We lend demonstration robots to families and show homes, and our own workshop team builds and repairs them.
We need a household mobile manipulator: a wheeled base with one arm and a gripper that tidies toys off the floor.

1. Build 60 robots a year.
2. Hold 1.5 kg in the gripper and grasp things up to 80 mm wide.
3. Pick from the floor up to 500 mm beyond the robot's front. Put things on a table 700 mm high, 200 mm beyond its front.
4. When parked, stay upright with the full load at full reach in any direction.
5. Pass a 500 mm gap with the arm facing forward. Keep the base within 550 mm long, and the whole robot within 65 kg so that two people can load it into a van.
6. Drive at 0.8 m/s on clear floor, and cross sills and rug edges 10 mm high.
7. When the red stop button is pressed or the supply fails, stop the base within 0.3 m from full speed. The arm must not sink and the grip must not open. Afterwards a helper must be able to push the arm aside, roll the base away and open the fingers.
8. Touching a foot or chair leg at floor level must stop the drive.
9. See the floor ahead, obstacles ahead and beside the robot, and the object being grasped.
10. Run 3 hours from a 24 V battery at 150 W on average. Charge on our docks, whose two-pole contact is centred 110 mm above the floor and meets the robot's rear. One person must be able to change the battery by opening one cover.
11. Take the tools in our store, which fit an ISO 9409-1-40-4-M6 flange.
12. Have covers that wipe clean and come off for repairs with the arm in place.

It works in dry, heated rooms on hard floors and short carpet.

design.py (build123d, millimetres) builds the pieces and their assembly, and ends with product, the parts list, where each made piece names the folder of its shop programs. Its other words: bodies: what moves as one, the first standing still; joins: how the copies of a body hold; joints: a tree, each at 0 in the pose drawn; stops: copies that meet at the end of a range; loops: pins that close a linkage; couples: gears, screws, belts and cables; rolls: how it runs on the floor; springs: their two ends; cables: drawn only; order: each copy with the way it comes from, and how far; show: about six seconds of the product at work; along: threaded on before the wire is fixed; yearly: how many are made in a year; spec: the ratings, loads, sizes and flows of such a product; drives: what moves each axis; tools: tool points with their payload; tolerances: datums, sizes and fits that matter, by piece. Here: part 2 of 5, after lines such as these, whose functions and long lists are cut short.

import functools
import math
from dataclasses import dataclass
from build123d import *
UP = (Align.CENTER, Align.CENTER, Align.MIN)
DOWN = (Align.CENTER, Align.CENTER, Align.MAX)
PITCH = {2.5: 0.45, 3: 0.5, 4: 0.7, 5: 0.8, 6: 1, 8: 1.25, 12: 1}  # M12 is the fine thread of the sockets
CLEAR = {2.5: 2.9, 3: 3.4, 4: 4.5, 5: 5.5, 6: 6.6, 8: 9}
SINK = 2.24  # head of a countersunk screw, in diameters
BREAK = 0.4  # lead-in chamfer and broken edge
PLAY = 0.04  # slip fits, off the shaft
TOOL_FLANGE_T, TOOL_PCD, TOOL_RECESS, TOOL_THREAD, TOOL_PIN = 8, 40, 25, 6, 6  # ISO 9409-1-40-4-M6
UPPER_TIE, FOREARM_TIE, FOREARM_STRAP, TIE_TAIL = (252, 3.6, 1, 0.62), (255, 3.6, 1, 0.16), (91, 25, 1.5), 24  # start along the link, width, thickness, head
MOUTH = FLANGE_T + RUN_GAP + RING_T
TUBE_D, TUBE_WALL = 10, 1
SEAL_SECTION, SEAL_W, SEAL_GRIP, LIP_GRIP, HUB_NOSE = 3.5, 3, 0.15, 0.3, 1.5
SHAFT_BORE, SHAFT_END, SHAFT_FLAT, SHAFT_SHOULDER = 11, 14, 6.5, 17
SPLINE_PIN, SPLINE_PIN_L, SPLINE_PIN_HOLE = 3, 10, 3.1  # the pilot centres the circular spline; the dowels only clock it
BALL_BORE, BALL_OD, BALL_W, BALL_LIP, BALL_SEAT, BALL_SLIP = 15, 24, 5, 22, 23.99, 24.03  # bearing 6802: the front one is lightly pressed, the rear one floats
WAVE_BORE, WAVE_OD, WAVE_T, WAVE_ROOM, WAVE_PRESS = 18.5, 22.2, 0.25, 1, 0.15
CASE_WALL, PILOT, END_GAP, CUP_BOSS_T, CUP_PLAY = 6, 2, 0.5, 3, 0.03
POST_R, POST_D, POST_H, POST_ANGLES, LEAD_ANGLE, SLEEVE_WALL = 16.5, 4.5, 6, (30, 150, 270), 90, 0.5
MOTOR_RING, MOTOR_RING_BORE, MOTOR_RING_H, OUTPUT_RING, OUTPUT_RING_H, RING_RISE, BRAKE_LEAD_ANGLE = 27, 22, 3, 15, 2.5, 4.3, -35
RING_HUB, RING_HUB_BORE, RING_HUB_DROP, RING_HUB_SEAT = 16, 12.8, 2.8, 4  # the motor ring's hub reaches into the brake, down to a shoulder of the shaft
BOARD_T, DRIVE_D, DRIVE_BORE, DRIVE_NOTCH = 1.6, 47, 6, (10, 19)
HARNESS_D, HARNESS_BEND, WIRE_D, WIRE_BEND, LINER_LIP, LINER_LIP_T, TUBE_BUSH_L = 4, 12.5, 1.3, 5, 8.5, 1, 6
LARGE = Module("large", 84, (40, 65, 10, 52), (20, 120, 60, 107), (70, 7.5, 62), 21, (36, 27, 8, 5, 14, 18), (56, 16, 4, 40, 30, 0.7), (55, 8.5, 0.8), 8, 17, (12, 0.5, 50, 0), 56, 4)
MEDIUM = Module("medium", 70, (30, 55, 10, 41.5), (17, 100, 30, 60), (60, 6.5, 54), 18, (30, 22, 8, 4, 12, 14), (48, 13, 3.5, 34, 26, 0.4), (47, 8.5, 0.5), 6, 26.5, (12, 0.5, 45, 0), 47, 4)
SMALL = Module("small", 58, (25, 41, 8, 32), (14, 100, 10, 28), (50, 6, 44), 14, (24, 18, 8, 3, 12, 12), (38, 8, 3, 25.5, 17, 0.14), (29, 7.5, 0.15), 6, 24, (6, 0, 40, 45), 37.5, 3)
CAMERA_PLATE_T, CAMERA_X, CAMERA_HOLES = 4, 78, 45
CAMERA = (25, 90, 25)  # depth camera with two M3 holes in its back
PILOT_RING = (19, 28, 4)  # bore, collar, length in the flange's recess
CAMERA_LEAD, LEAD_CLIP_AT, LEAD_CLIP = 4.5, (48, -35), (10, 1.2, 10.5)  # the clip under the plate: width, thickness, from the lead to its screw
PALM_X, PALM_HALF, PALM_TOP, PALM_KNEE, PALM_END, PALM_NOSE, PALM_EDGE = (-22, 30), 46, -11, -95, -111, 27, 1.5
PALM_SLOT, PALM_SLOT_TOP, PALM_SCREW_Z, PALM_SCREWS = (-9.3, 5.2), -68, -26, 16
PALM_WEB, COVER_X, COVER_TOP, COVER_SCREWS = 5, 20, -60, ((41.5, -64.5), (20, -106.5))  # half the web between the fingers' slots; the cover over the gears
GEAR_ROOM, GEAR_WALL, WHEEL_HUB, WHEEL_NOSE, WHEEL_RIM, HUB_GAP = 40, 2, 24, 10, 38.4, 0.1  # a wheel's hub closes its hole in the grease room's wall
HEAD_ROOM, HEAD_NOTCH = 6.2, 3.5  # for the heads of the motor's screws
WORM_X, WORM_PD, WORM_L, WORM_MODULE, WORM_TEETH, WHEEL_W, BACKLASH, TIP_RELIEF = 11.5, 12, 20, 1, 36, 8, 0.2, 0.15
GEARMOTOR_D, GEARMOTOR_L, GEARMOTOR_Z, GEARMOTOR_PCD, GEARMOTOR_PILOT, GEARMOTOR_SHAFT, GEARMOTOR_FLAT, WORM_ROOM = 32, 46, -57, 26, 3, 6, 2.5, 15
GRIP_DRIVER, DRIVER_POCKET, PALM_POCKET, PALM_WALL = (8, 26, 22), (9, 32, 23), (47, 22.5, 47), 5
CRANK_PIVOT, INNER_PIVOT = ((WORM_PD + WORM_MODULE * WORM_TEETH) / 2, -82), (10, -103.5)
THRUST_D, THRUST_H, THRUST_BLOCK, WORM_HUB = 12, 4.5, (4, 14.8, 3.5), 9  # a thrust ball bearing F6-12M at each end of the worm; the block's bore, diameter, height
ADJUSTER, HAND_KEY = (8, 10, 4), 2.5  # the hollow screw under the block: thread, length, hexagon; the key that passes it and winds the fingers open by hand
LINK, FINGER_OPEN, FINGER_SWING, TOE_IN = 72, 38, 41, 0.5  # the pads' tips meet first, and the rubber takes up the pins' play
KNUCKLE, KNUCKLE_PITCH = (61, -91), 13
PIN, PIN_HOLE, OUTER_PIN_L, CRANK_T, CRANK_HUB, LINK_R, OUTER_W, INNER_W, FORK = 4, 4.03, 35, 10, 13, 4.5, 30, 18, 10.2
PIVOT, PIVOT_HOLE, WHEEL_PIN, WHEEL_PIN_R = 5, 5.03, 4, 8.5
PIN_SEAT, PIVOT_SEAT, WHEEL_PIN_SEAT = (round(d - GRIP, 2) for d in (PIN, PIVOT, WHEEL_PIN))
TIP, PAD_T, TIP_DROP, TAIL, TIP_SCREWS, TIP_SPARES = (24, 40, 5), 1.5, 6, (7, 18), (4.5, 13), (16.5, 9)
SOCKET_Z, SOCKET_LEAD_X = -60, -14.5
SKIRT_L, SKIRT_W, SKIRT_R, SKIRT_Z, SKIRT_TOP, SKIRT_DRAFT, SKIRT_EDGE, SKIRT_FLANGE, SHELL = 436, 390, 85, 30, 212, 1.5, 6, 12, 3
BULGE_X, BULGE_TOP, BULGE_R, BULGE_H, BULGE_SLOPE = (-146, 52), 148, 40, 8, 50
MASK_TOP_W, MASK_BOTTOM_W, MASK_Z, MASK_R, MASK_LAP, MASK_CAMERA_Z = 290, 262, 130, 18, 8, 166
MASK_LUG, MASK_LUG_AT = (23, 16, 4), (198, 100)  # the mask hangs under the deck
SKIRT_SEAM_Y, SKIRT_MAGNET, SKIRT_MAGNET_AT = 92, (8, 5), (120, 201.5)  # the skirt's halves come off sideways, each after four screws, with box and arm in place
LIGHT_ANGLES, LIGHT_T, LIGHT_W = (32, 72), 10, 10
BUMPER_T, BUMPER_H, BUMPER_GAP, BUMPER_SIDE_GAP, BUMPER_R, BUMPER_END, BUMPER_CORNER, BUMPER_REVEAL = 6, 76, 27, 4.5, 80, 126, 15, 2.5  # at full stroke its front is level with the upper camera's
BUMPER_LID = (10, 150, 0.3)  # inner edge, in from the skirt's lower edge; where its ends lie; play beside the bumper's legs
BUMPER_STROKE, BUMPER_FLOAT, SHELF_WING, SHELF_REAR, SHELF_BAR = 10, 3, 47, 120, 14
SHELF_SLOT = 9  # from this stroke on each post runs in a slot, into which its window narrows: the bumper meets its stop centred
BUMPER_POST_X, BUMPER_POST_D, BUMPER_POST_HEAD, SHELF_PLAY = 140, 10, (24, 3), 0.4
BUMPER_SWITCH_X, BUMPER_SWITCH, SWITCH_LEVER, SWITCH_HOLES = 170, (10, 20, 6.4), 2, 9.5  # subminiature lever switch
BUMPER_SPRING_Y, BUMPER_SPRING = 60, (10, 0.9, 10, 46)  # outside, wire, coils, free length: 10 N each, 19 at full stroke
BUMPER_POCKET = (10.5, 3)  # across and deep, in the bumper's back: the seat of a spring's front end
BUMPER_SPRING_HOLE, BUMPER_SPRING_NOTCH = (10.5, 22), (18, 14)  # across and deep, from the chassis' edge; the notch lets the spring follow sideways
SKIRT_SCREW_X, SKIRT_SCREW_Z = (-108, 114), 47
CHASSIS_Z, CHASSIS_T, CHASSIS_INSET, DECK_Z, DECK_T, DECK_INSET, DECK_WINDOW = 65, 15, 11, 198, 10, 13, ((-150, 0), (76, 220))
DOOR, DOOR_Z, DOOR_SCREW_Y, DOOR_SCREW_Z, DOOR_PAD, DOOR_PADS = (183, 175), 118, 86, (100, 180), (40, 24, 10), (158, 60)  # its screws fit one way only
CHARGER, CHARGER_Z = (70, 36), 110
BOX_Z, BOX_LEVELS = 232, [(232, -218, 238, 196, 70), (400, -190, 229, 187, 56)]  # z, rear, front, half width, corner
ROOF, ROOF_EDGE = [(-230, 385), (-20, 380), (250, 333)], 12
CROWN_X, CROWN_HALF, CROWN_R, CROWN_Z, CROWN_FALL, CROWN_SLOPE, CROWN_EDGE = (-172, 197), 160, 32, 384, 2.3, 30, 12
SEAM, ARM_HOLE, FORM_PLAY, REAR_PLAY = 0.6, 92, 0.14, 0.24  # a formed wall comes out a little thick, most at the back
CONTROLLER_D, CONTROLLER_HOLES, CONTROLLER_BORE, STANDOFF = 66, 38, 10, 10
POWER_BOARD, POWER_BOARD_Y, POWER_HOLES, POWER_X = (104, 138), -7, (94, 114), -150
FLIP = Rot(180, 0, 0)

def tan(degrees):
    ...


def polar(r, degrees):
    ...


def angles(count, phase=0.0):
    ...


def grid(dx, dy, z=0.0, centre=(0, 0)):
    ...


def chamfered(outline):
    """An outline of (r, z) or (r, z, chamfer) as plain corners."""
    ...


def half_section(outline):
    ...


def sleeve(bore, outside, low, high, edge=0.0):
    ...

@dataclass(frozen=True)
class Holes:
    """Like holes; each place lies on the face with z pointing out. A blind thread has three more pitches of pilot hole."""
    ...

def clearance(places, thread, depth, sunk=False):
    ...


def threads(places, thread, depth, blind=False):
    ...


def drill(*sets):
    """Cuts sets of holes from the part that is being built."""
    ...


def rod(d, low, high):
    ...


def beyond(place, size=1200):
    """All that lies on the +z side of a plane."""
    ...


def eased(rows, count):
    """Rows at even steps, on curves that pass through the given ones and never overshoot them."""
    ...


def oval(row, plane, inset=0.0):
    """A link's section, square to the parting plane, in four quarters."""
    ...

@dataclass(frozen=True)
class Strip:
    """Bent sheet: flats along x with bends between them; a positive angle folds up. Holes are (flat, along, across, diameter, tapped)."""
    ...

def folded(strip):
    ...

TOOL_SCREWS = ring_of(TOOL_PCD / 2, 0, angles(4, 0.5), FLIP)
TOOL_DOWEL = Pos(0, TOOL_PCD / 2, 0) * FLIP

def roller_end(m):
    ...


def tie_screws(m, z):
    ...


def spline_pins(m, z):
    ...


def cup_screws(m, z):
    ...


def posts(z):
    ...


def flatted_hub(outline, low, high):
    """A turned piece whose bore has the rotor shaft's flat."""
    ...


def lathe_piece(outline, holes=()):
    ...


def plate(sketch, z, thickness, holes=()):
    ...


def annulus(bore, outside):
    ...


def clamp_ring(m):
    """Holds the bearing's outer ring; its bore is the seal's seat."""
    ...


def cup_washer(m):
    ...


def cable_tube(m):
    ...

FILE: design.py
def make_small_clamp_ring():
    return clamp_ring(SMALL)


def make_large_cup_washer():
    return cup_washer(LARGE)


def make_medium_cup_washer():
    return cup_washer(MEDIUM)


def make_small_cup_washer():
    return cup_washer(SMALL)


def make_large_cable_tube():
    return cable_tube(LARGE)


def make_medium_cable_tube():
    return cable_tube(MEDIUM)


def make_small_cable_tube():
    return cable_tube(SMALL)


def encoder_hub_outline():
    bore, seat, ledge = RING_HUB_BORE / 2, (MOTOR_RING_BORE - PLAY) / 2, RING_RISE - MOTOR_RING_H
    return [(bore, -RING_HUB_DROP, 0.2), (RING_HUB / 2, -RING_HUB_DROP, 0.3), (RING_HUB / 2, END_GAP), (seat + 1.5, END_GAP), (seat + 1.5, ledge), (seat, ledge), (seat, RING_RISE, 0.3),
            (OUTPUT_RING / 2 + 1, RING_RISE), (OUTPUT_RING / 2 + 1, ledge), (bore, ledge)]


def make_encoder_hub():
    """Carries the motor's magnet ring; being aluminium, it leaves the field of the output's ring alone."""
    return lathe_piece(encoder_hub_outline())


def drive_board_outline():
    with BuildSketch() as sketch:
        add(annulus(DRIVE_BORE, DRIVE_D))
        with Locations((0, DRIVE_NOTCH[1])):
            RectangleRounded(DRIVE_NOTCH[0], DRIVE_D, 2, align=(Align.CENTER, Align.MIN), mode=Mode.SUBTRACT)
    return sketch.sketch


def make_drive_board():
    return plate(drive_board_outline(), 0, BOARD_T, [Holes(posts(BOARD_T), 2.7, BOARD_T)])


def make_arm_controller():
    return plate(annulus(CONTROLLER_BORE, CONTROLLER_D), 0, BOARD_T, [Holes(grid(CONTROLLER_HOLES, CONTROLLER_HOLES, BOARD_T), 3.2, BOARD_T)])


def make_power_board():
    return plate(window(Plane.XY, (0, POWER_BOARD_Y), POWER_BOARD, 3), 0, BOARD_T, [Holes(grid(*POWER_HOLES, BOARD_T), 3.2, BOARD_T)])


# ---- Bought parts of the modules


def roller_ring(m, outer):
    """One ring of a crossed roller bearing, with the vee of its raceway."""
    way, middle = 1 if outer else -1, MOUTH + m.roller[2] / 2
    back, face = m.roller[outer] / 2, m.roller[3] / 2 + way * 0.5
    return lathe_piece([(back, MOUTH, BREAK), (face, MOUTH), (face, middle - 1.8), (face + way * 1.8, middle), (face, middle + 1.8), (face, roller_end(m)), (back, roller_end(m), BREAK)])


def ball_ring(outer):
    back, face, half = (BALL_OD / 2, 9.15, 0.85) if outer else (BALL_BORE / 2, 8.95, 1)
    return lathe_piece([(back, 0, 0.3), (face, 0), (face, BALL_W / 2 - half), (face + half, BALL_W / 2), (face, BALL_W / 2 + half), (face, BALL_W), (back, BALL_W, 0.3)])


def lip_seal(shaft, seat):
    """Its rim and lip are drawn as they are before fitting; it is open toward +z."""
    lip, r = (shaft - LIP_GRIP) / 2, (seat + SEAL_GRIP) / 2
    return lathe_piece([(lip + 0.5, 0), (r, 0, 0.3), (r, SEAL_W), (r - 0.45, SEAL_W), (r - 0.7, 0.8), (lip + 1.1, 0.8), (lip + 0.7, 2.3), (lip, 1.9)])


def wave_washer():
    """Three waves; drawn a little into the bearing that it presses."""
    half = (WAVE_ROOM + WAVE_PRESS - WAVE_T) / 2
    arc = lambda d, start: Edge.make_spline([Vector(*polar(d / 2, a), half * (1 - math.cos(math.radians(3 * a))) - WAVE_PRESS) for a in range(start, start + 121, 10)])
    with BuildPart() as washer:
        for start in (0, 120, 240):
            add(Solid.extrude(Face.make_surface_from_curves(arc(WAVE_BORE, start), arc(WAVE_OD, start)), (0, 0, WAVE_T)))
    return washer.part


def circular_spline(m):
    outline = [(m.pitch_d / 2 + 0.05, m.spline_z), (m.spline[0] / 2, m.spline_z, BREAK), (m.spline[0] / 2, m.case_z, BREAK), (m.pitch_d / 2 + 0.05, m.case_z)]
    return lathe_piece(outline, [clearance(tie_screws(m, m.case_z), 3, m.spline[1]), Holes(spline_pins(m, m.case_z), SPLINE_PIN_HOLE, m.spline[1])])


def flexspline(m):
    r, t, z, bore, boss, rim = m.pitch_d / 2 - 0.15, 0.6, m.cup_z, m.boss[5] / 2, m.boss[0] / 2, m.case_z - END_GAP
    outline = [(bore, z), (boss, z), (boss, z + 0.8), (r, z + 0.8, 1.2), (r, rim), (r - t, rim), (r - t, z + 0.8 + t, 0.9), (boss, z + 0.8 + t), (boss, z + CUP_BOSS_T), (bore, z + CUP_BOSS_T)]
    return lathe_piece(outline, [clearance(cup_screws(m, z + CUP_BOSS_T), m.boss[3], CUP_BOSS_T)])


def wave_generator(m):
    r, race, low, high = m.pitch_d / 2 - 0.95, 0.41 * m.pitch_d, m.spline_z, m.case_z - END_GAP
    nose = [(SHAFT_END / 2, low - HUB_NOSE, 0.3), (SHAFT_SHOULDER / 2, low - HUB_NOSE), (SHAFT_SHOULDER / 2, low)]  # holds the seal that runs on the cable tube
    return flatted_hub([*nose, (race - 1, low), (race - 1, low + 1.5), (race + 1, low + 1.5), (race + 1, low), (r, low, 0.3), (r, high, 0.3),
                        (race + 1, high), (race + 1, high - 1.5), (race - 1, high - 1.5), (race - 1, high), (SHAFT_END / 2, high, 0.3)], m.shaft_z + 0.2, high - 0.5)


def stator(m):
    outside, stack, overhang, gap = m.motor[:4]
    r, coil, low, high = outside / 2, outside / 2 - 1.8, m.stack_z, m.stack_z + stack
    return lathe_piece([(gap / 2, low), (gap / 2 + 0.6, low), (gap / 2 + 0.6, low - overhang, 1), (coil, low - overhang, 1), (coil, low), (r, low), (r, high), (coil, high),
                        (coil, high + overhang, 1), (gap / 2 + 0.6, high + overhang, 1), (gap / 2 + 0.6, high), (gap / 2, high)])


def rotor(m):
    return lathe_piece(sleeve(m.motor[4], m.motor[3] - 1, m.stack_z, m.stack_z + m.motor[1]))


def brake_coil(m):
    z, bore, room = m.brake_z, SHAFT_SHOULDER / 2, 12.8
    with BuildPart() as coil:
        revolve(half_section([(bore, z), (m.brake[0] / 2, z), (m.brake[0] / 2, m.post_z), (bore, m.post_z), (bore, z + 3.7), (room, z + 3.7), (room, z + 1.8), (bore, z + 1.8)]), Axis.Z)
        with Locations(*posts(z)):
            Cylinder(2.7, m.brake[1], align=UP)
        with BuildSketch(Plane.XY.offset(z)):  # way for the motor's lead
            with Locations(polar(m.lead_r + m.lead, LEAD_ANGLE)):
                SlotCenterToCenter(2 * m.lead, m.lead_hole, LEAD_ANGLE)
        extrude(amount=m.brake[1], mode=Mode.SUBTRACT)
        drill(clearance(posts(m.post_z), 2.5, m.brake[1]))
    return coil.part


def brake_disc(m):
    z, hub = m.brake_z, SHAFT_SHOULDER / 2 - 0.3
    return flatted_hub([(SHAFT_END / 2, z + 1.5), (hub, z + 1.5), (hub, z + 2), (12.3, z + 2), (12.3, z + 3.5), (hub, z + 3.5), (hub, z + 4.5), (SHAFT_END / 2, z + 4.5)], z + 1.8, z + 4.3)


def motor_encoder_ring():
    """28 poles, whose field dies out within 3 mm, on a steel back ring that screens them from the output's magnet."""
    return lathe_piece(sleeve(MOTOR_RING_BORE, MOTOR_RING, RING_RISE - MOTOR_RING_H, RING_RISE))


def output_encoder_ring():
    """It gives its sensor, which works from 20 mT, 65 mT radially and 30 tangentially."""
    return lathe_piece(sleeve(TUBE_D + 0.05, OUTPUT_RING, RING_RISE - OUTPUT_RING_H, RING_RISE))


def board_grommet():
    """Lines the drive board's bore; drawn as the harness, which it grips, stretches it."""
    bore, groove, lip, top = HARNESS_D / 2, DRIVE_BORE / 2, LINER_LIP / 2, BOARD_T + LINER_LIP_T
    return lathe_piece([(bore, -LINER_LIP_T, 0.3), (lip, -LINER_LIP_T, 0.6), (lip, 0), (groove, 0), (groove, BOARD_T), (lip, BOARD_T), (lip, top, 0.6), (bore, top, 0.6)])


def tube_bush():
    """Lines the cable tube's mouth and grips the harness on the output's side."""
    bore, shank = HARNESS_D / 2, (TUBE_D - PLAY) / 2 - TUBE_WALL
    return lathe_piece([(bore, -LINER_LIP_T, 1.5), (TUBE_D / 2, -LINER_LIP_T), (TUBE_D / 2, 0), (shank, 0), (shank, TUBE_BUSH_L, 0.6), (bore, TUBE_BUSH_L)])


def screw(standard, d, length):
    """A socket screw: cap, button or countersunk head."""
    r, tip = d / 2, [(0, -length), (d / 2, -length, 0.12 * d)]
    head = {2.5: 4.5, 3: 5.5, 4: 7, 5: 8.5, 6: 10, 8: 13}[d] / 2
    if standard == "ISO4762":
        top, outline = d, [(r, 0), (head, 0), (head, d, 0.1 * d)]
    elif standard == "ISO7380":
        top, head = 0.55 * d, {3: 5.7, 4: 7.6, 5: 9.5, 6: 10.5}[d] / 2
        outline = [(r, 0), (head, 0), (head, 0.15 * top), (0.8 * head, 0.65 * top), (0.45 * head, top)]
    elif standard == "ISO10642":
        top, outline = 0, [(r, r - SINK * r), (SINK * r, 0)]
    else:
        top, outline = 0, [(r, 0)]
    with BuildPart() as part:
        revolve(half_section([*tip, *outline, (0, top)]), Axis.Z)
        with BuildSketch(Plane.XY.offset(top)):
            RegularPolygon((0.4 if standard == "ISO4762" else 0.28) * d, 6, major_radius=False)
        extrude(amount=-0.4 * d, mode=Mode.SUBTRACT)
    return part.part


def dowel(d, length):
    return lathe_piece([(0, 0), (d / 2, 0, 0.1 * d), (d / 2, length, 0.1 * d), (0, length)])


def spacer(bore, outside, length):
    return lathe_piece(sleeve(bore, outside, 0, length))


def nut(d, flats, height):
    with BuildPart() as part:
        with BuildSketch():
            RegularPolygon(flats / 2, 6, major_radius=False)
            Circle(d / 2, mode=Mode.SUBTRACT)
        extrude(amount=height)
    return part.part


def row_at(rows, column, value):
    return min(eased(rows, 1500), key=lambda row: abs((row[column] + row[column + 2]) / 2 - value))


def band(rows, plane, column, start, width, thickness, head=None):
    """A strap or tie drawn tight round a link; a tie has its head and tail so many turns round it."""
    ends = [row_at(rows, column, v) for v in (start, start + width)]
    past = [row_at(rows, column, v) for v in (start - 1, start + width + 1)]
    with BuildPart() as part:
        add(Solid.make_loft([oval(row, plane, -thickness) for row in ends]))
        add(Solid.make_loft([oval(row, plane, -0.05) for row in past]), mode=Mode.SUBTRACT)
        if head:
            middle = oval(row_at(rows, column, start + width / 2), plane, -thickness / 2)
            ahead, along = middle % head, (plane.x_dir, plane.y_dir)[column]
            out = ahead.cross(along) * math.copysign(1, ahead.cross(along).dot(middle @ head - middle.bounding_box().center()))
            with Locations(Plane(middle @ head, x_dir=ahead, z_dir=out)):
                Box(5, width + 2, 4, align=UP)
                Box(thickness, width, TIE_TAIL, align=UP)
    return part.part


# ================================================================ Gripper: flat pieces lie in XY, which FINGER stands up as the tool's YZ

FINGER = Location(Plane.YZ)
ELBOW_PIN = (CRANK_PIVOT[0] + polar(LINK, FINGER_OPEN - 90)[0], CRANK_PIVOT[1] + polar(LINK, FINGER_OPEN - 90)[1])
TIP_PIN = (INNER_PIVOT[0] + polar(LINK, FINGER_OPEN - 90)[0], INNER_PIVOT[1] + polar(LINK, FINGER_OPEN - 90)[1])
OUTER_L = math.dist(KNUCKLE, ELBOW_PIN)
OUTER_ANGLE = math.degrees(math.atan2(ELBOW_PIN[1] - KNUCKLE[1], ELBOW_PIN[0] - KNUCKLE[0]))
KNUCKLE_2 = (KNUCKLE[0] + polar(KNUCKLE_PITCH, OUTER_ANGLE)[0], KNUCKLE[1] + polar(KNUCKLE_PITCH, OUTER_ANGLE)[1])
WORM_LEAD = math.pi * WORM_MODULE
WORM_HELIX = math.degrees(math.atan(WORM_MODULE / WORM_PD))
WHEEL_PIN_ANGLE = 360 / WORM_TEETH / 4  # a quarter of a pitch, so that one wheel serves both sides of the worm


def camera_plate_outline():
    with BuildSketch() as sketch:
        Circle(SMALL.barrel / 2)
        with Locations((CAMERA_X, 0)):
            RectangleRounded(CAMERA[0], CAMERA[1] - 10, 6)
        Polygon((0, -TOOL_PCD / 2), (CAMERA_X, -CAMERA[1] / 2 + 6), (CAMERA_X, CAMERA[1] / 2 - 6), (0, TOOL_PCD / 2), align=None)
        Circle(PILOT_RING[1] / 2 + 0.15, mode=Mode.SUBTRACT)
    return sketch.sketch


CAMERA_SCREWS = [Pos(CAMERA_X, side * CAMERA_HOLES / 2, 0) for side in (-1, 1)]
LEAD_CLIP_PLACE = Pos(*LEAD_CLIP_AT, -CAMERA_PLATE_T) * Rot(0, 0, 90) * FLIP
CAMERA_PLATE_HOLES = [clearance([p * FLIP for p in TOOL_SCREWS], TOOL_THREAD, CAMERA_PLATE_T), clearance(CAMERA_SCREWS, 3, CAMERA_PLATE_T), Holes([TOOL_DOWEL * FLIP], TOOL_PIN + 0.1, CAMERA_PLATE_T),
                      threads([LEAD_CLIP_PLACE * Pos(LEAD_CLIP[2], 0, 0)], 4, CAMERA_PLATE_T)]


def make_camera_plate():
    return plate(camera_plate_outline(), -CAMERA_PLATE_T, CAMERA_PLATE_T, CAMERA_PLATE_HOLES)


def lead_clip():
    """A P-clip, drawn shut round the camera's lead: it takes the lead's pull off the plug."""
    (width, t, reach), r = LEAD_CLIP, CAMERA_LEAD / 2
    with BuildPart() as clip:
        with BuildSketch(Plane.XZ):
            Rectangle(reach + width / 2, 2 * t, align=(Align.MIN, Align.MIN))
            with Locations((0, r + t)):
                Circle(r + t)
                Circle(r, mode=Mode.SUBTRACT)
        extrude(amount=width / 2, both=True)
        fillet(clip.edges().filter_by(Axis.Z).group_by(Axis.X)[-1], 0.4 * width)
        drill(clearance([Pos(reach, 0, 2 * t)], 4, 2 * t))
    return clip.part


ADAPTER_T, ADAPTER_EAR = 3, 23
ADAPTER_TOP = 2 * (PALM_HALF - ADAPTER_T)
ADAPTER_SCREW = -PALM_SCREW_Z - CAMERA_PLATE_T - 2 * ADAPTER_T
ADAPTER = Strip(ADAPTER_T, 42, (ADAPTER_EAR, ADAPTER_TOP, ADAPTER_EAR), (90, 90),
                (*((1, ADAPTER_TOP / 2 + p.position.X, p.position.Y, CLEAR[TOOL_THREAD], False) for p in TOOL_SCREWS),
                 (1, ADAPTER_TOP / 2, 0, TOOL_RECESS + 0.1, False), (1, ADAPTER_TOP / 2 + TOOL_PCD / 2, 0, TOOL_PIN + 0.2, False)))
ADAPTER_HOLES = [clearance([ADAPTER.start(flat) * Pos(along, side * PALM_SCREWS / 2, 0) * FLIP for flat, along in ((0, ADAPTER_EAR - ADAPTER_SCREW), (2, ADAPTER_SCREW)) for side in (-1, 1)], 3, ADAPTER_T, sunk=True)]


def make_gripper_adapter():
    with BuildPart() as adapter:
        add(folded(ADAPTER))
        drill(*ADAPTER_HOLES)
    return adapter.part


def pilot_ring_outline():
    bore, collar, r, high, low = PILOT_RING[0] / 2, PILOT_RING[1] / 2, (TOOL_RECESS - PLAY) / 2, PILOT_RING[2], -CAMERA_PLATE_T - ADAPTER_T
    return [(bore, low), (r, low, BREAK), (r, 0.2 - CAMERA_PLATE_T), (collar, 0.2 - CAMERA_PLATE_T, BREAK), (collar, 0), (r, 0), (r, high, BREAK), (bore, high)]


def make_pilot_ring():
    """Centres camera plate and adapter on the tool flange."""
    return lathe_piece(pilot_ring_outline())


def palm_outline():
    half = [(PALM_HALF, PALM_TOP), (PALM_HALF, PALM_KNEE), (PALM_NOSE, PALM_END)]
    with BuildSketch() as sketch:
        Polygon(*((-y, z) for y, z in half), *half[::-1], align=None)
        fillet(sketch.vertices().filter_by_position(Axis.Y, PALM_END - 1, PALM_KNEE + 1), 10)
    return sketch.sketch


MOTOR_SCREWS = [Pos(WORM_X + side * GEARMOTOR_PCD / 2, 0, COVER_TOP) * FLIP for side in (-1, 1)]
PALM_SIDE_SCREWS = [Pos(x * PALM_SCREWS / 2, side * PALM_HALF, PALM_SCREW_Z) * Rot(-90 * side, 0, 0) for side in (-1, 1) for x in (-1, 1)]
SOCKET = Pos(PALM_X[0], 0, SOCKET_Z) * Rot(0, -90, 0)
CRANK_PINS, INNER_PINS, COVER_SPOTS = ([(side * y, z) for y, z in points for side in (-1, 1)] for points in ([CRANK_PIVOT], [INNER_PIVOT], COVER_SCREWS))
THRUST_Z, WORM_TOP = CRANK_PIVOT[1] - WORM_L / 2 - THRUST_H, GEARMOTOR_Z - GEARMOTOR_PILOT - THRUST_H
WORM_ROOM_END, COVER_T, GEAR_FLOOR = THRUST_Z - THRUST_BLOCK[2] - 0.8, PALM_X[1] - COVER_X, PALM_SLOT[1] + GEAR_WALL


def on_front(points, x):
    return [FINGER * Pos(y, z, x) for y, z in points]


PALM_HOLES = [Holes(on_front(INNER_PINS, COVER_X), PIVOT_SEAT, COVER_X - PALM_X[0], reamed=True), Holes([p * FLIP for p in on_front(CRANK_PINS, PALM_X[0])], PIVOT_SEAT, PALM_SLOT[0] - PALM_X[0], reamed=True),
              threads(PALM_SIDE_SCREWS, 3, PALM_WALL), clearance([Pos(0, 0, GEARMOTOR_Z - COVER_TOP) * p * FLIP for p in MOTOR_SCREWS], 3, GEARMOTOR_Z - COVER_TOP),
              threads([SOCKET], 12, 6, blind=True), Holes([Pos(SOCKET_LEAD_X, 0, PALM_TOP - DRIVER_POCKET[2])], 5, PALM_TOP - DRIVER_POCKET[2] - SOCKET_Z - 2),
              threads(on_front(COVER_SPOTS, COVER_X), 3, 7, blind=True), threads([Pos(WORM_X, 0, PALM_END) * FLIP], ADJUSTER[0], WORM_ROOM_END - PALM_END)]
COVER_HOLES = [Holes(on_front(CRANK_PINS + INNER_PINS, PALM_X[1]), PIVOT_HOLE, COVER_T, reamed=True), clearance(on_front(COVER_SPOTS, PALM_X[1]), 3, COVER_T)]


def driver_pocket():
    return window(Plane.XY.offset(PALM_TOP), (SOCKET_LEAD_X, 0), DRIVER_POCKET[:2], 3.2)


def palm_pocket(side):
    """Lightens the body beside the motor."""
    return window(Plane.XY.offset(PALM_TOP), (sum(PALM_X) / 2, side * (PALM_HALF - PALM_WALL - PALM_POCKET[1] / 2)), PALM_POCKET[:2], 7.2)


def finger_slot(side):
    """Takes a finger's crank and inner link; seen from the nose."""
    width = PALM_SLOT[1] - PALM_SLOT[0]
    with BuildSketch(Plane.XY.offset(PALM_END)) as sketch:
        with Locations((sum(PALM_SLOT) / 2, side * (PALM_WEB + PALM_HALF / 2 + width))):
            RectangleRounded(width, PALM_HALF + 2 * width, 7.1)
    return sketch.sketch


def link_slot():
    """Joins the two slots at the nose, where the inner links stand close."""
    return window(Plane.XY.offset(PALM_END), (sum(PALM_SLOT) / 2, 0), (PALM_SLOT[1] - PALM_SLOT[0], PALM_HALF), 7.1)


LINK_SLOT_H = INNER_PIVOT[1] + LINK_R + 0.5 - PALM_END


def wheel_room(y, z, d=GEAR_ROOM):
    with BuildSketch(Plane(FINGER * Pos(y, z, COVER_X))) as sketch:
        Circle(d / 2)
    return sketch.sketch


def worm_window():
    """Joins the wheels' rooms in front of the worm."""
    return window(Plane.YZ.offset(COVER_X), (0, CRANK_PIVOT[1]), (2 * CRANK_PIVOT[0], WORM_L), 7.2)


def palm_blank():
    with BuildPart() as blank:
        extrude(FINGER * Pos(0, 0, PALM_X[0]) * palm_outline(), PALM_X[1] - PALM_X[0])
        chamfer(blank.faces().sort_by(Axis.X)[-1].edges(), PALM_EDGE)
    return blank.part


def cover_room():
    with BuildPart() as room:
        with Locations((COVER_X, 0, COVER_TOP)):
            Box(2 * COVER_T, 3 * PALM_HALF, -PALM_END, align=(Align.MIN, Align.CENTER, Align.MAX))
    return room.part


def make_gripper_body():
    with BuildPart() as body:
        add(palm_blank())
        add(cover_room(), mode=Mode.SUBTRACT)
        extrude(driver_pocket(), -DRIVER_POCKET[2], mode=Mode.SUBTRACT)
        for side, pivot in zip((-1, 1), CRANK_PINS):
            extrude(palm_pocket(side), -PALM_POCKET[2], mode=Mode.SUBTRACT)
            extrude(finger_slot(side), PALM_SLOT_TOP - PALM_END, mode=Mode.SUBTRACT)
            extrude(wheel_room(*pivot), GEAR_FLOOR - COVER_X, mode=Mode.SUBTRACT)
            extrude(wheel_room(*pivot, WHEEL_HUB + 2 * HUB_GAP), -COVER_X, mode=Mode.SUBTRACT)
        extrude(link_slot(), LINK_SLOT_H, mode=Mode.SUBTRACT)
        extrude(worm_window(), WORM_X - COVER_X, mode=Mode.SUBTRACT)
        with Locations((WORM_X, 0, PALM_TOP)):
            Cylinder(GEARMOTOR_D / 2 + 0.2, PALM_TOP - GEARMOTOR_Z, align=DOWN, mode=Mode.SUBTRACT)
            Cylinder(WORM_ROOM / 2, PALM_TOP - WORM_ROOM_END, align=DOWN, mode=Mode.SUBTRACT)
        with Locations(MOTOR_SCREWS[0]):  # way for the rear motor screw and its key
            Cylinder(HEAD_ROOM / 2, COVER_TOP - PALM_END, align=UP, mode=Mode.SUBTRACT)
        drill(*PALM_HOLES)
    return body.part


def head_notch():
    """Lets the cover pass the head of the front motor screw."""
    return window(Plane.XY.offset(COVER_TOP), (COVER_X, 0), (2 * (MOTOR_SCREWS[1].position.X - COVER_X) + HEAD_ROOM, HEAD_ROOM), 2.8)


def make_gear_cover():
    """Shuts the grease room and bears the front ends of the pivots."""
    with BuildPart() as cover:
        add(palm_blank())
        add(cover_room(), mode=Mode.INTERSECT)
        extrude(head_notch(), -HEAD_NOTCH, mode=Mode.SUBTRACT)
        drill(*COVER_HOLES)
    return cover.part


THRUST_BLOCK_OUTLINE = [(THRUST_BLOCK[0] / 2, -THRUST_BLOCK[2]), (THRUST_BLOCK[1] / 2, -THRUST_BLOCK[2], BREAK), (THRUST_BLOCK[1] / 2, 0, BREAK), (THRUST_BLOCK[0] / 2, 0)]


def make_thrust_block():
    """Takes the worm's thrust while the fingers grip; the screw under it takes up the play, 0.8 either way."""
    return lathe_piece(THRUST_BLOCK_OUTLINE)


def adjusting_screw():
    d, length, key = ADJUSTER
    with BuildPart() as part:
        revolve(half_section([(0, -length), (d / 2, -length, 0.6), (d / 2, 0, 0.6), (0, 0)]), Axis.Z)
        with BuildSketch():
            RegularPolygon(key / 2, 6, major_radius=False)
        extrude(amount=-length, mode=Mode.SUBTRACT)
    return part.part


def thrust_washer(turning):
    """The shaft's washer with the caged balls, or the one that stands still."""
    return lathe_piece(sleeve(GEARMOTOR_SHAFT, THRUST_D - 0.2, 1.3, THRUST_H) if turning else sleeve(GEARMOTOR_SHAFT + 0.2, THRUST_D, 0, 1.25))


def hull(*circles):
    """Circles joined by their common tangents; they are listed counter-clockwise as (centre, radius)."""
    sides = []
    for (a, ra), (b, rb) in zip(circles, circles[1:] + circles[:1]):
        normal = math.degrees(math.atan2(b[1] - a[1], b[0] - a[0]) - math.acos((ra - rb) / math.dist(a, b)))
        sides += [Vector(*a) + polar(ra, normal), Vector(*b) + polar(rb, normal)]
    with BuildSketch() as sketch:
        Polygon(*sides, align=None)
        for centre, r in circles:
            with Locations(centre):
                Circle(r)
    return sketch.sketch


def crank_outline():
    return hull((CRANK_PIVOT, CRANK_HUB), (KNUCKLE_2, 5), (KNUCKLE, 5))


def pin_holes(points, z, d, depth):
    return Holes([Pos(*p, z) for p in points], d, depth, reamed=True)


CRANK_HOLES = [pin_holes([CRANK_PIVOT], CRANK_T / 2, PIVOT_HOLE, CRANK_T), pin_holes([KNUCKLE, KNUCKLE_2], CRANK_T / 2, PIN_SEAT, CRANK_T),
               pin_holes([(CRANK_PIVOT[0] + side * WHEEL_PIN_R, CRANK_PIVOT[1]) for side in (-1, 1)], CRANK_T / 2, PIN_HOLE, CRANK_T)]


def make_finger_crank():
    return plate(crank_outline(), -CRANK_T / 2, CRANK_T, CRANK_HOLES)


TOE = Pos(*TIP_PIN) * Rot(0, 0, -TOE_IN)
TIP_FACE = TOE * Pos(0, -TIP_DROP, 0) * Rot(0, -90, 0)  # z toward the other finger, y up


def carrier_outline():
    with BuildSketch() as sketch:
        add(hull((TIP_PIN, LINK_R), (ELBOW_PIN, LINK_R)))
        with Locations(TOE):
            Polygon((0, 0), (0, -TIP_DROP - TAIL[1]), (TAIL[0], -TIP_DROP - TAIL[1]), (TAIL[0], TAIL[0]), align=None)
    return sketch.sketch


CARRIER_HOLES = [pin_holes([TIP_PIN, ELBOW_PIN], CRANK_T / 2, PIN_HOLE, CRANK_T), threads([TIP_FACE * Pos(0, -v, 0) for v in TIP_SCREWS], 3, TAIL[0])]
TIP_HOLES = [clearance([Pos(0, -v, TIP[2]) for v in TIP_SCREWS], 3, TIP[2], sunk=True),
             threads([Pos(side * TIP_SPARES[0] / 2, -TIP_SPARES[1], 0) * FLIP for side in (-1, 1)], 3, TIP[2])]  # two screws in its back take add-on fingers


def make_finger_carrier():
    return plate(carrier_outline(), -CRANK_T / 2, CRANK_T, CARRIER_HOLES)


def tip_outline():
    with BuildSketch() as sketch:
        Rectangle(*TIP[:2], align=(Align.CENTER, Align.MAX))
        fillet(sketch.vertices().group_by(Axis.Y)[0], 8)
    return sketch.sketch

def make_fingertip():
    return plate(tip_outline(), 0, TIP[2], TIP_HOLES)


def make_finger_pad():
    return plate(tip_outline(), 0, PAD_T)


# Length, end radius, width, fork depths from the first and the last pin, pins, length of a tongue from the first pin
OUTER_LINK = (OUTER_L, 5.5, OUTER_W, (KNUCKLE_PITCH + 8, 10), [(x, PIN_SEAT) for x in (0, KNUCKLE_PITCH, OUTER_L)], 0)
INNER_LINK = (LINK, LINK_R, INNER_W, (0, 25), [(0, PIVOT_HOLE), (LINK, PIN_SEAT)], 18)
FORK_R = 3.2


def link_outline(link):
    return hull(((0, 0), link[1]), ((link[0], 0), link[1]))


def link_forks(link):
    """The fork slots, seen across the pins."""
    with BuildSketch(Plane.XZ) as sketch:
        for x, way, depth in zip((0, link[0]), (1, -1), link[3]):
            if depth:
                with Locations((x + way * (depth - 20) / 2, 0)):
                    RectangleRounded(depth + 20, FORK, FORK_R)
    return sketch.sketch


def link_cheek(link):
    """What is cut from each side of a tongue."""
    return window(Plane.XY, (0, 0), (2 * link[5], 2 * link[1] + 22), 10)


def link_holes(link):
    return [pin_holes([(x, 0) for x, size in link[4] if size == d], link[2] / 2, d, link[2]) for d in sorted({size for _, size in link[4]})]


def forked_link(link):
    with BuildPart() as part:
        extrude(link_outline(link), link[2] / 2, both=True)
        extrude(link_forks(link), 2 * link[1], both=True, mode=Mode.SUBTRACT)
        for side in (-1, 1) if link[5] else ():
            extrude(Pos(0, 0, side * CRANK_T / 2) * link_cheek(link), side * link[2], mode=Mode.SUBTRACT)
        drill(*link_holes(link))
    return part.part


def make_finger_outer_link():
    return forked_link(OUTER_LINK)


def make_finger_inner_link():
    return forked_link(INNER_LINK)


def worm_wheel():
    """A stock bronze wheel, throated to suit the worm, with its hubs turned down and two pin holes reamed through its crank; z = 0 is its middle plane."""
    r, pressure, centres = WORM_MODULE * WORM_TEETH / 2, math.radians(20), CRANK_PIVOT[0]
    base, root, tip, back, front = r * math.cos(pressure), r - 1.25 * WORM_MODULE, r + 1.2 * WORM_MODULE, CRANK_T / 2 - WORM_X, COVER_X - WORM_X - 0.2
    involute = lambda radius: math.tan(a := math.acos(min(base / radius, 1))) - a
    half = lambda radius: math.degrees((WORM_LEAD / 4 + BACKLASH / 2 + TIP_RELIEF * (radius > r)) / r - involute(r) + involute(radius))
    worm_axis = Axis((centres, 0, 0), (0, 1, 0))
    with BuildSketch() as gap:
        with BuildLine():
            for side in (-1, 1):
                ThreePointArc(*(polar(v, side * half(v)) for v in (root, r, tip)))
            for v in (root, tip):
                Line(polar(v, -half(v)), polar(v, half(v)))
        make_face()
    cutter = Rot(-WORM_HELIX, 0, 0) * Solid.revolve(gap.face().rotate(worm_axis, -60), 120, worm_axis)
    with BuildPart() as wheel:
        with BuildSketch(Plane.XZ):
            Polygon(*chamfered([(PIVOT_HOLE / 2, back), (WHEEL_HUB / 2, back), (WHEEL_HUB / 2, -WHEEL_W / 2), (WHEEL_RIM / 2, -WHEEL_W / 2, WORM_MODULE), (WHEEL_RIM / 2, WHEEL_W / 2, WORM_MODULE),
                                (WHEEL_NOSE / 2, WHEEL_W / 2), (WHEEL_NOSE / 2, front), (PIVOT_HOLE / 2, front)]), align=None)
            with Locations((centres, 0)):  # the throat
                Circle(WORM_PD / 2 - WORM_MODULE, mode=Mode.SUBTRACT)
        revolve(axis=Axis.Z)
        add([Rot(0, 0, a) * cutter for a in angles(WORM_TEETH, 0.5)], mode=Mode.SUBTRACT)
        drill(pin_holes([polar(WHEEL_PIN_R, WHEEL_PIN_ANGLE + a) for a in (0, 180)], WHEEL_W / 2, WHEEL_PIN_SEAT, WHEEL_W / 2 - back))
    return wheel.part


def worm():
    """A stock worm, right-handed; its groove passes +x at z = 0."""
    r, root, flank = WORM_PD / 2 + WORM_MODULE, WORM_PD / 2 - 1.25 * WORM_MODULE, tan(20)
    bore, top = GEARMOTOR_SHAFT / 2, WORM_TOP - CRANK_PIVOT[1]
    width = lambda radius: WORM_LEAD / 4 + (radius - WORM_PD / 2) * flank
    groove = half_section([(root, -width(root)), (r + 0.3, -width(r + 0.3)), (r + 0.3, width(r + 0.3)), (root, width(root))]).face()
    turn = Solid.sweep(groove, Edge.make_helix(WORM_LEAD, WORM_LEAD, WORM_PD / 2), is_frenet=True)
    with BuildPart() as part:
        revolve(half_section([(bore, -WORM_L / 2), (r, -WORM_L / 2), (r, WORM_L / 2), (WORM_HUB / 2, WORM_L / 2), (WORM_HUB / 2, top), (bore, top, BREAK)]).rotate(Axis.Z, 40), Axis.Z)
        with Locations((GEARMOTOR_FLAT, 0, 0)):  # the bore's flat
            Box(0.8, 4, WORM_L, align=(Align.MIN, Align.CENTER, Align.CENTER))
        for k in range(-4, 4):
            add(Pos(0, 0, k * WORM_LEAD) * turn, mode=Mode.SUBTRACT)
    return part.part


def tapped(places, d, depth):
    """A bought unit's threads, as product lists them."""
    return [{"male": False, "d": d, "pitch": PITCH[d], "from": list(p.position), "to": list((p * Pos(0, 0, -depth)).position)} for p in places]


GEARMOTOR_HOLES = [Pos(side * GEARMOTOR_PCD / 2, 0, 0) * FLIP for side in (-1, 1)]


def gearmotor_case():
    bore, pilot, r = GEARMOTOR_SHAFT / 2 + 0.1, WORM_ROOM / 2 - 0.05, GEARMOTOR_D / 2
    return lathe_piece([(bore, -GEARMOTOR_PILOT), (pilot, -GEARMOTOR_PILOT), (pilot, 0), (r, 0, 0.5), (r, GEARMOTOR_L, 1), (0, GEARMOTOR_L), (0, 10.2), (bore, 10.2)], [Holes(GEARMOTOR_HOLES, 3, 6)])


def gearmotor_shaft():
    """The worm slides on its flat, so that no thrust reaches the motor's bearings; its end takes a hexagon key."""
    end = THRUST_Z + 0.6 - GEARMOTOR_Z
    with BuildPart() as shaft:
        revolve(half_section([(0, end), ((GEARMOTOR_SHAFT - PLAY) / 2, end, 0.3), ((GEARMOTOR_SHAFT - PLAY) / 2, 10), (0, 10)]), Axis.Z)
        with Locations((GEARMOTOR_FLAT - PLAY / 2, 0, WORM_TOP - GEARMOTOR_Z)):
            Box(1, GEARMOTOR_SHAFT, WORM_TOP - THRUST_Z, align=(Align.MIN, Align.CENTER, Align.MAX), mode=Mode.SUBTRACT)
        with BuildSketch(Plane.XY.offset(end)):
            RegularPolygon(HAND_KEY / 2, 6, major_radius=False, rotation=30)
        extrude(amount=3, mode=Mode.SUBTRACT)
    return shaft.part


CAMERA_BACK = [Pos(0, side * CAMERA_HOLES / 2, 0) * FLIP for side in (-1, 1)]


def depth_camera():
    """Its back lies on z = 0 and it looks along z."""
    with BuildPart() as camera:
        extrude(window(Plane.XY, (0, 0), CAMERA[:2], 8), CAMERA[2])
        fillet(camera.faces().sort_by(Axis.Z)[-1].edges(), 1.5)
        with Locations(*((0, y, CAMERA[2]) for y in (-32, -17, 4, 33))):
            Cylinder(4.5, 0.8, align=DOWN, mode=Mode.SUBTRACT)
        with Locations(*(Pos(0, side * CAMERA[1] / 2, CAMERA[2] / 4) * Rot(-90 * side, 0, 0) for side in (-1, 1))):  # a case screw in each end
            Cylinder(2.2, 1, align=DOWN, mode=Mode.SUBTRACT)
            Cylinder(1.8, 1, align=DOWN)
        drill(Holes(CAMERA_BACK, 3, 5))
    return camera.part


def panel_socket():
    """M12 socket, screwed in from outside."""
    with BuildPart() as socket:
        add(rod(12, -5, 12))
        add(nut(12, 16, 3))
    return socket.part


def coupling_nut(bore, low, high):
    """The ribbed ring that holds an M12 plug in its socket."""
    ribs = [(r, low + (high - low) * (k + share) / 3) for k in (1, 2) for r, share in ((7.5, -0.12), (7, 0), (7.5, 0.12))]
    return lathe_piece([(bore / 2, low), (7.5, low, 0.5), *ribs, (7.5, high, 0.5), (bore / 2, high)])


def angled_plug():
    with BuildPart() as plug:
        revolve(half_section([(0, 12), (6, 12), (6, 13), (6.5, 13), (6.5, 29, 2), (0, 29)]), Axis.Z)
        with Locations(Pos(0, 0, 21.5) * Rot(0, -90, 0)):
            Cone(6, 4, 28, align=UP)
    return plug.part


def inline_connector():
    return lathe_piece([(0, -44), (4, -44), (6.5, -22), (6.5, 24), (4, 44), (0, 44)])


def gripper_driver():
    return plate(window(Plane.XY, (0, 0), GRIP_DRIVER[:2], 2), 0, GRIP_DRIVER[2])


# ================================================================ Covers of the base


def skirt_inset(z):
    return (z - SKIRT_Z) * tan(SKIRT_DRAFT)


def plan(inset):
    """The base's outline, drawn in from the skirt's lower edge."""
    with BuildSketch() as sketch:
        RectangleRounded(SKIRT_L - 2 * inset, SKIRT_W - 2 * inset, SKIRT_R - inset)
    return sketch.sketch


def skirt_side(x, z, side, depth=0.0):
    """A place on a side wall, or on the wheel's bulge, with z pointing out and x upward."""
    y = SKIRT_W / 2 - skirt_inset(z) + BULGE_H * (BULGE_X[0] < x < BULGE_X[1])
    return Pos(x, side * y, z) * Rot(0, 0, 90 * side) * Rot(0, 90 - SKIRT_DRAFT, 0) * Rot(0, 0, 180) * Pos(0, 0, -depth)


def skirt_end(y, z, end, depth=0.0):
    return Pos(end * (SKIRT_L / 2 - skirt_inset(z)), y, z) * Rot(0, 0, 90 - 90 * end) * Rot(0, 90 - SKIRT_DRAFT, 0) * Rot(0, 0, 180) * Pos(0, 0, -depth)


@functools.cache
def skirt_body(wall=0.0, low=SKIRT_Z):
    """The skirt as a solid, less a wall."""
    with BuildPart() as body:
        extrude(Pos(0, 0, low) * plan(wall + skirt_inset(low)), SKIRT_TOP - wall - low, taper=SKIRT_DRAFT)
        fillet(body.faces().sort_by(Axis.Z)[-1].edges(), SKIRT_EDGE - wall)
        shrink = wall * tan((90 - BULGE_SLOPE) / 2)
        for side in (-1, 1):
            with BuildPart(mode=Mode.PRIVATE) as bulge:
                with BuildSketch(Plane(skirt_side(sum(BULGE_X) / 2, 0, side, wall))):
                    RectangleRounded(2 * (BULGE_TOP - shrink), BULGE_X[1] - BULGE_X[0] - 2 * shrink, BULGE_R - shrink)
                extrude(amount=-2.5 * BULGE_H, taper=-BULGE_SLOPE)
                fillet(bulge.faces().sort_by(Axis.Y)[-(side > 0)].edges(), 14 - wall)
            add(bulge.part - beyond(Pos(0, 0, low) * FLIP))
    return body.part


def mask_outline(grow=0.0):
    """The opening for the front mask, seen from the front."""
    flare = (MASK_TOP_W - MASK_BOTTOM_W) / 2 / (SKIRT_TOP - MASK_Z)
    top, low = SKIRT_TOP + 15, MASK_BOTTOM_W / 2 + grow
    with BuildSketch(Plane.YZ) as sketch:
        Polygon((-low, MASK_Z - grow), (low, MASK_Z - grow), (low + flare * (top - MASK_Z), top), (-low - flare * (top - MASK_Z), top), align=None)
        fillet(sketch.vertices().group_by(Axis.Y)[0], MASK_R + grow)
    return sketch.sketch


LIGHT_CENTRE = (SKIRT_L / 2 - SKIRT_R, SKIRT_W / 2 - SKIRT_R)
LIGHT_R = SKIRT_R - skirt_inset(SKIRT_TOP - LIGHT_T)
LIGHT_PLACES = [Pos(LIGHT_CENTRE[0], side * LIGHT_CENTRE[1], SKIRT_TOP - LIGHT_T) * Rot(0, 0, side * sum(LIGHT_ANGLES) / 2) for side in (-1, 1)]


def light_sector(inner, outer, grow=0.0):
    """A piece of a front corner's arc, with parallel ends."""
    with BuildSketch() as sketch:
        Circle(outer)
        Circle(inner, mode=Mode.SUBTRACT)
        Rectangle(outer + 1, 2 * (polar(LIGHT_R, (LIGHT_ANGLES[1] - LIGHT_ANGLES[0]) / 2)[1] + grow), align=(Align.MIN, Align.CENTER), mode=Mode.INTERSECT)
    return sketch.sketch


def window(plane, centre, size, radius=4):
    with BuildSketch(plane) as sketch:
        with Locations(centre):
            RectangleRounded(*size, radius)
    return sketch.sketch


# Cut-outs run square to the opposite wall, on which the skirt lies for trimming
MASK_CUT = Pos(SKIRT_L / 2, 0, MASK_Z) * Rot(0, SKIRT_DRAFT, 0) * Pos(0, 0, -MASK_Z)
SKIRT_SCREWS = [skirt_side(x, SKIRT_SCREW_Z, side) for side in (-1, 1) for x in SKIRT_SCREW_X]
SKIRT_REAR_SCREWS = [skirt_end(side * (2 * SKIRT_SEAM_Y - DOOR_SCREW_Y), DOOR_Z, -1) * Pos(z - DOOR_Z, 0, 0) for side in (-1, 1) for z in DOOR_SCREW_Z]
BUMPER_TOP = SKIRT_Z - 1 + BUMPER_H


def skirt_holes(side):
    return [clearance([p for p in SKIRT_SCREWS + SKIRT_REAR_SCREWS if p.position.Y * side > 0], 3, SHELL)]


def bumper_room():
    """What is cut from the skirt for the bumper, seen from the side."""
    return window(Plane.XZ, (BUMPER_END - BUMPER_REVEAL + BUMPER_R, BUMPER_TOP + BUMPER_REVEAL - BUMPER_H), (2 * BUMPER_R, 2 * BUMPER_H), BUMPER_CORNER + BUMPER_REVEAL)


def make_left_skirt():
    with BuildPart() as skirt:
        add(skirt_body())
        add(skirt_body(SHELL, SKIRT_Z - 10), mode=Mode.SUBTRACT)
        add(beyond(Pos(0, SKIRT_SEAM_Y, 0) * Rot(90, 0, 0)), mode=Mode.SUBTRACT)
        extrude(Pos(0, 0, SKIRT_TOP) * plan(SKIRT_FLANGE), -2 * SHELL, mode=Mode.SUBTRACT)
        extrude(MASK_CUT * mask_outline(), -SKIRT_R / 2, mode=Mode.SUBTRACT)
        extrude(LIGHT_PLACES[1] * light_sector(LIGHT_R - 30, LIGHT_R + 10, 0.2), 2 * LIGHT_T, mode=Mode.SUBTRACT)
        extrude(bumper_room(), SKIRT_W, both=True, mode=Mode.SUBTRACT)
        drill(*skirt_holes(1))
    return skirt.part


def make_right_skirt():
    with BuildPart() as skirt:
        add(make_left_skirt())
        mirror(about=Plane.XZ, mode=Mode.REPLACE)
    return skirt.part


CHIN_PLACE = skirt_end(0, (BUMPER_TOP + BUMPER_REVEAL + MASK_Z) / 2, 1, SHELL)


def chin_outline():
    return window(Plane.XY, (0, 0), (MASK_Z - BUMPER_TOP - BUMPER_REVEAL, 2 * (SKIRT_SEAM_Y - SEAM)), 0.5)


def make_skirt_chin():
    """Fills the skirt's front between its halves; it stays on the mask when they come off."""
    return plate(chin_outline(), 0, SHELL)


# The battery's door lies flush between the skirt's halves, with x up and z out
DOOR_PLACE = skirt_end(0, DOOR_Z, -1, SHELL)
CHARGER_PLACE = Pos(CHARGER_Z - DOOR_Z, 0, 0)
CHARGER_SCREWS = [CHARGER_PLACE * Pos(0, side * (CHARGER[0] / 2 + 8), SHELL) for side in (-1, 1)]
DOOR_SCREWS = [Pos(z - DOOR_Z, side * DOOR_SCREW_Y, SHELL) for side in (-1, 1) for z in DOOR_SCREW_Z]
DOOR_HOLES = [clearance(DOOR_SCREWS, 3, SHELL), clearance(CHARGER_SCREWS, 4, SHELL)]


def door_outline():
    with BuildSketch() as sketch:
        RectangleRounded(*DOOR[::-1], 3)
        with Locations(CHARGER_PLACE):
            RectangleRounded(*CHARGER[::-1], 4, mode=Mode.SUBTRACT)
    return sketch.sketch


def make_battery_door():
    return plate(door_outline(), 0, SHELL, DOOR_HOLES)


MASK_SCREWS = [Pos(MASK_LUG_AT[0], side * MASK_LUG_AT[1], DECK_Z - MASK_LUG[2]) * FLIP for side in (-1, 1)]


def make_front_mask():
    lap = SHELL + 0.1
    with BuildPart() as mask:
        extrude(MASK_CUT * mask_outline(-0.3), -SKIRT_R / 2)
        add(skirt_body(1), mode=Mode.INTERSECT)
        with BuildPart():  # the lap on which the skirt lies
            extrude(Pos(SKIRT_L / 2, 0, 0) * mask_outline(MASK_LAP), -SKIRT_R / 2)
            add(skirt_body(lap), mode=Mode.INTERSECT)
            add(beyond(Pos(0, 0, SKIRT_TOP - LIGHT_T - 1)), mode=Mode.SUBTRACT)
        add(skirt_body(lap + 2), mode=Mode.SUBTRACT)
        extrude(Pos(0, 0, SKIRT_TOP) * plan(SKIRT_FLANGE - 2), -2 * LIGHT_T, mode=Mode.SUBTRACT)
        extrude(window(Plane.YZ.offset(SKIRT_L / 2), (0, MASK_CAMERA_Z), (CAMERA[1] - 4, CAMERA[0] - 2), 11), -20, mode=Mode.SUBTRACT)
        with Locations(*MASK_SCREWS):
            Box(*MASK_LUG, align=DOWN)
        drill(clearance(MASK_SCREWS, 4, MASK_LUG[2]))
    return mask.part


def make_light_guide():
    with BuildPart() as guide:
        extrude(light_sector(LIGHT_R - LIGHT_W, LIGHT_R), LIGHT_T)
    return guide.part


BUMPER_FRONT = SKIRT_L / 2 + BUMPER_GAP
BUMPER_LEG = BUMPER_FRONT - BUMPER_R - BUMPER_END
BUMPER = Strip(BUMPER_T, BUMPER_H, (BUMPER_LEG, SKIRT_W + 2 * (BUMPER_SIDE_GAP - BUMPER_R), BUMPER_LEG), (90, 90), radius=BUMPER_R, corners=(BUMPER_CORNER, 3))
BUMPER_PLACE = Pos(BUMPER_END, -SKIRT_W / 2 - BUMPER_SIDE_GAP - BUMPER_T, BUMPER_TOP - BUMPER_H / 2) * Rot(-90, 0, 0)
SHELF_HALF, CHASSIS_NOSE = BUMPER.flats[1] / 2, BUMPER_FRONT - BUMPER_STROKE
BUMPER_POCKETS = [Pos(BUMPER_FRONT, side * BUMPER_SPRING_Y, CHASSIS_Z + CHASSIS_T / 2) * Rot(0, -90, 0) for side in (-1, 1)]
BUMPER_SPRING_L = BUMPER_POCKET[1] + BUMPER_STROKE + BUMPER_SPRING_HOLE[1]
BUMPER_POSTS, BUMPER_SWITCHES = ([Pos(x, side * (SHELF_HALF - SHELF_WING / 2), CHASSIS_Z + CHASSIS_T) for side in (-1, 1)] for x in (BUMPER_POST_X, BUMPER_SWITCH_X))
SWITCH_SCREWS = [Pos(SWITCH_LEVER + 7.3, side * SWITCH_HOLES / 2, BUMPER_SWITCH[2]) for side in (-1, 1)]


def make_bumper():
    with BuildPart() as blade:
        add(folded(BUMPER))
        drill(Holes([BUMPER_PLACE.inverse() * p for p in BUMPER_POCKETS], *BUMPER_POCKET, sink=BUMPER_POCKET[0] + 2 * BREAK))
    return blade.part


def shelf_outline():
    apex, half, room, slot = BUMPER_POST_D / math.sqrt(2), BUMPER_POST_D / 2 + BUMPER_FLOAT, BUMPER_STROKE + 2, (BUMPER_POST_D + SHELF_PLAY) / 2
    flank = [(half - apex, half), (SHELF_SLOT - half + slot, half), (SHELF_SLOT, slot), (BUMPER_POST_D / 2 + room, slot)]
    with BuildSketch() as sketch:
        with Locations((SHELF_REAR, 0)):
            Rectangle(BUMPER_FRONT - SHELF_REAR, 2 * SHELF_HALF, align=(Align.MIN, Align.CENTER))
            Rectangle(2 * (BUMPER_FRONT - SHELF_BAR - SHELF_REAR), 2 * (SHELF_HALF - SHELF_WING), mode=Mode.SUBTRACT)
        fillet(sketch.vertices().filter_by_position(Axis.X, 0, BUMPER_FRONT - 1), 5)
        with Locations(*((p.position.X, p.position.Y) for p in BUMPER_POSTS)):
            Polygon((-apex, 0), *((x, -y) for x, y in flank), *flank[::-1], align=None, mode=Mode.SUBTRACT)
        with Locations(*((p.position.X, p.position.Y) for p in BUMPER_SWITCHES)):
            RectangleRounded(SWITCH_LEVER + BUMPER_SWITCH[0] + 6 + room, BUMPER_SWITCH[1] + 2 * BUMPER_FLOAT + 1, 1.5, align=(Align.MIN, Align.CENTER), mode=Mode.SUBTRACT)
    return sketch.sketch


def make_bumper_shelf():
    """Solvent-welded into the bumper. At rest it holds both switches pressed; 1.5 mm of stroke on either side, or a broken lead, stops the wheels."""
    return plate(shelf_outline(), 0, BUMPER_T)


def bumper_lid_outline():
    with BuildSketch() as sketch:
        with Locations((BUMPER_FRONT, 0)):
            RectangleRounded(SKIRT_L, SKIRT_W + 2 * (BUMPER_SIDE_GAP - BUMPER_LID[2]), BUMPER_R, align=(Align.MAX, Align.CENTER))
        add(plan(BUMPER_LID[0]), mode=Mode.SUBTRACT)
        with Locations((BUMPER_LID[1], 0)):
            Rectangle(SKIRT_L, 2 * SKIRT_W, align=(Align.MAX, Align.CENTER), mode=Mode.SUBTRACT)
    return sketch.sketch


def make_bumper_lid():
    """Solvent-welded into the bumper's upper edge; it keeps toys out of the gap behind and slides under the skirt."""
    return plate(bumper_lid_outline(), 0, BUMPER_T)


def bumper_post_outline():
    bore, r, head, neck = CLEAR[5] / 2, BUMPER_POST_D / 2, BUMPER_POST_HEAD[0] / 2, BUMPER_T + SHELF_PLAY
    return [(bore, 0), (r, 0, BREAK), (r, neck), (head, neck, BREAK), (head, neck + BUMPER_POST_HEAD[1], BREAK), (bore, neck + BUMPER_POST_HEAD[1])]


def make_bumper_post():
    return lathe_piece(bumper_post_outline())


def make_bumper_spring():
    """Its preload keeps it seated between a pocket of the bumper and a hole in the chassis' edge."""
    return spacer(BUMPER_SPRING[0] - 2 * BUMPER_SPRING[1], BUMPER_SPRING[0], BUMPER_SPRING_L)


# ================================================================ Covers of the control box

BOX_LEAN = [math.degrees(math.atan(abs(BOX_LEVELS[1][k] - BOX_LEVELS[0][k]) / (BOX_LEVELS[1][0] - BOX_Z))) for k in (1, 2, 3)]  # rear, front, sides


def box_level(z):
    share = (z - BOX_Z) / (BOX_LEVELS[1][0] - BOX_Z)
    return [a + (b - a) * share for a, b in zip(*BOX_LEVELS)][1:]


def box_plan(z, inset):
    rear, front, half, r = box_level(z)
    return window(Plane.XY, ((rear + front) / 2, 0), (front - rear - 2 * inset, 2 * (half - inset)), r - inset)


def box_side(x, z, side, depth=0.0):
    """A place on a side wall, with z pointing out and x upward."""
    return Pos(x, side * box_level(z)[2], z) * Rot(0, 0, 90 * side) * Rot(0, 90 - BOX_LEAN[2], 0) * Rot(0, 0, 180) * Pos(0, 0, -depth)


def box_end(y, z, end, depth=0.0):
    return Pos(box_level(z)[end > 0], y, z) * Rot(0, 0, 90 - 90 * end) * Rot(0, 90 - BOX_LEAN[end > 0], 0) * Rot(0, 0, 180) * Pos(0, 0, -depth)


@functools.cache
def box_body(wall=0.0, low=BOX_Z):
    """The box as a solid, less a wall: drafted sides under a roof that falls to the front, and a raised crown."""
    top = BOX_LEVELS[1][0]
    with BuildPart() as body:
        loft([Pos(0, 0, z) * box_plan(z, wall) for z in (low, top)], ruled=True)
        with BuildSketch(Plane.XZ):
            with BuildLine():
                arc = ThreePointArc(*((x, z - wall) for x, z in ROOF))
                Polyline(arc @ 1, (ROOF[2][0], top + 5), (ROOF[0][0], top + 5), arc @ 0)
            make_face()
        extrude(amount=SKIRT_W, both=True, mode=Mode.SUBTRACT)
        fillet(body.faces().sort_by(Axis.Z)[-1].edges(), ROOF_EDGE - wall)
        shrink = wall * tan((90 - CROWN_SLOPE) / 2)
        with BuildPart() as crown:
            with BuildSketch(Plane(Pos(0, 0, CROWN_Z) * Rot(0, CROWN_FALL, 0) * Pos(sum(CROWN_X) / 2, 0, -wall))):
                RectangleRounded(CROWN_X[1] - CROWN_X[0] - 2 * shrink, 2 * (CROWN_HALF - shrink), CROWN_R - shrink)
            extrude(amount=-50, taper=-CROWN_SLOPE)
            fillet(crown.faces().sort_by(Axis.Z)[-1].edges(), CROWN_EDGE - wall)
            loft([Pos(0, 0, z) * box_plan(z, ROOF_EDGE - 2) for z in (low, top)], ruled=True, mode=Mode.INTERSECT)
    return body.part
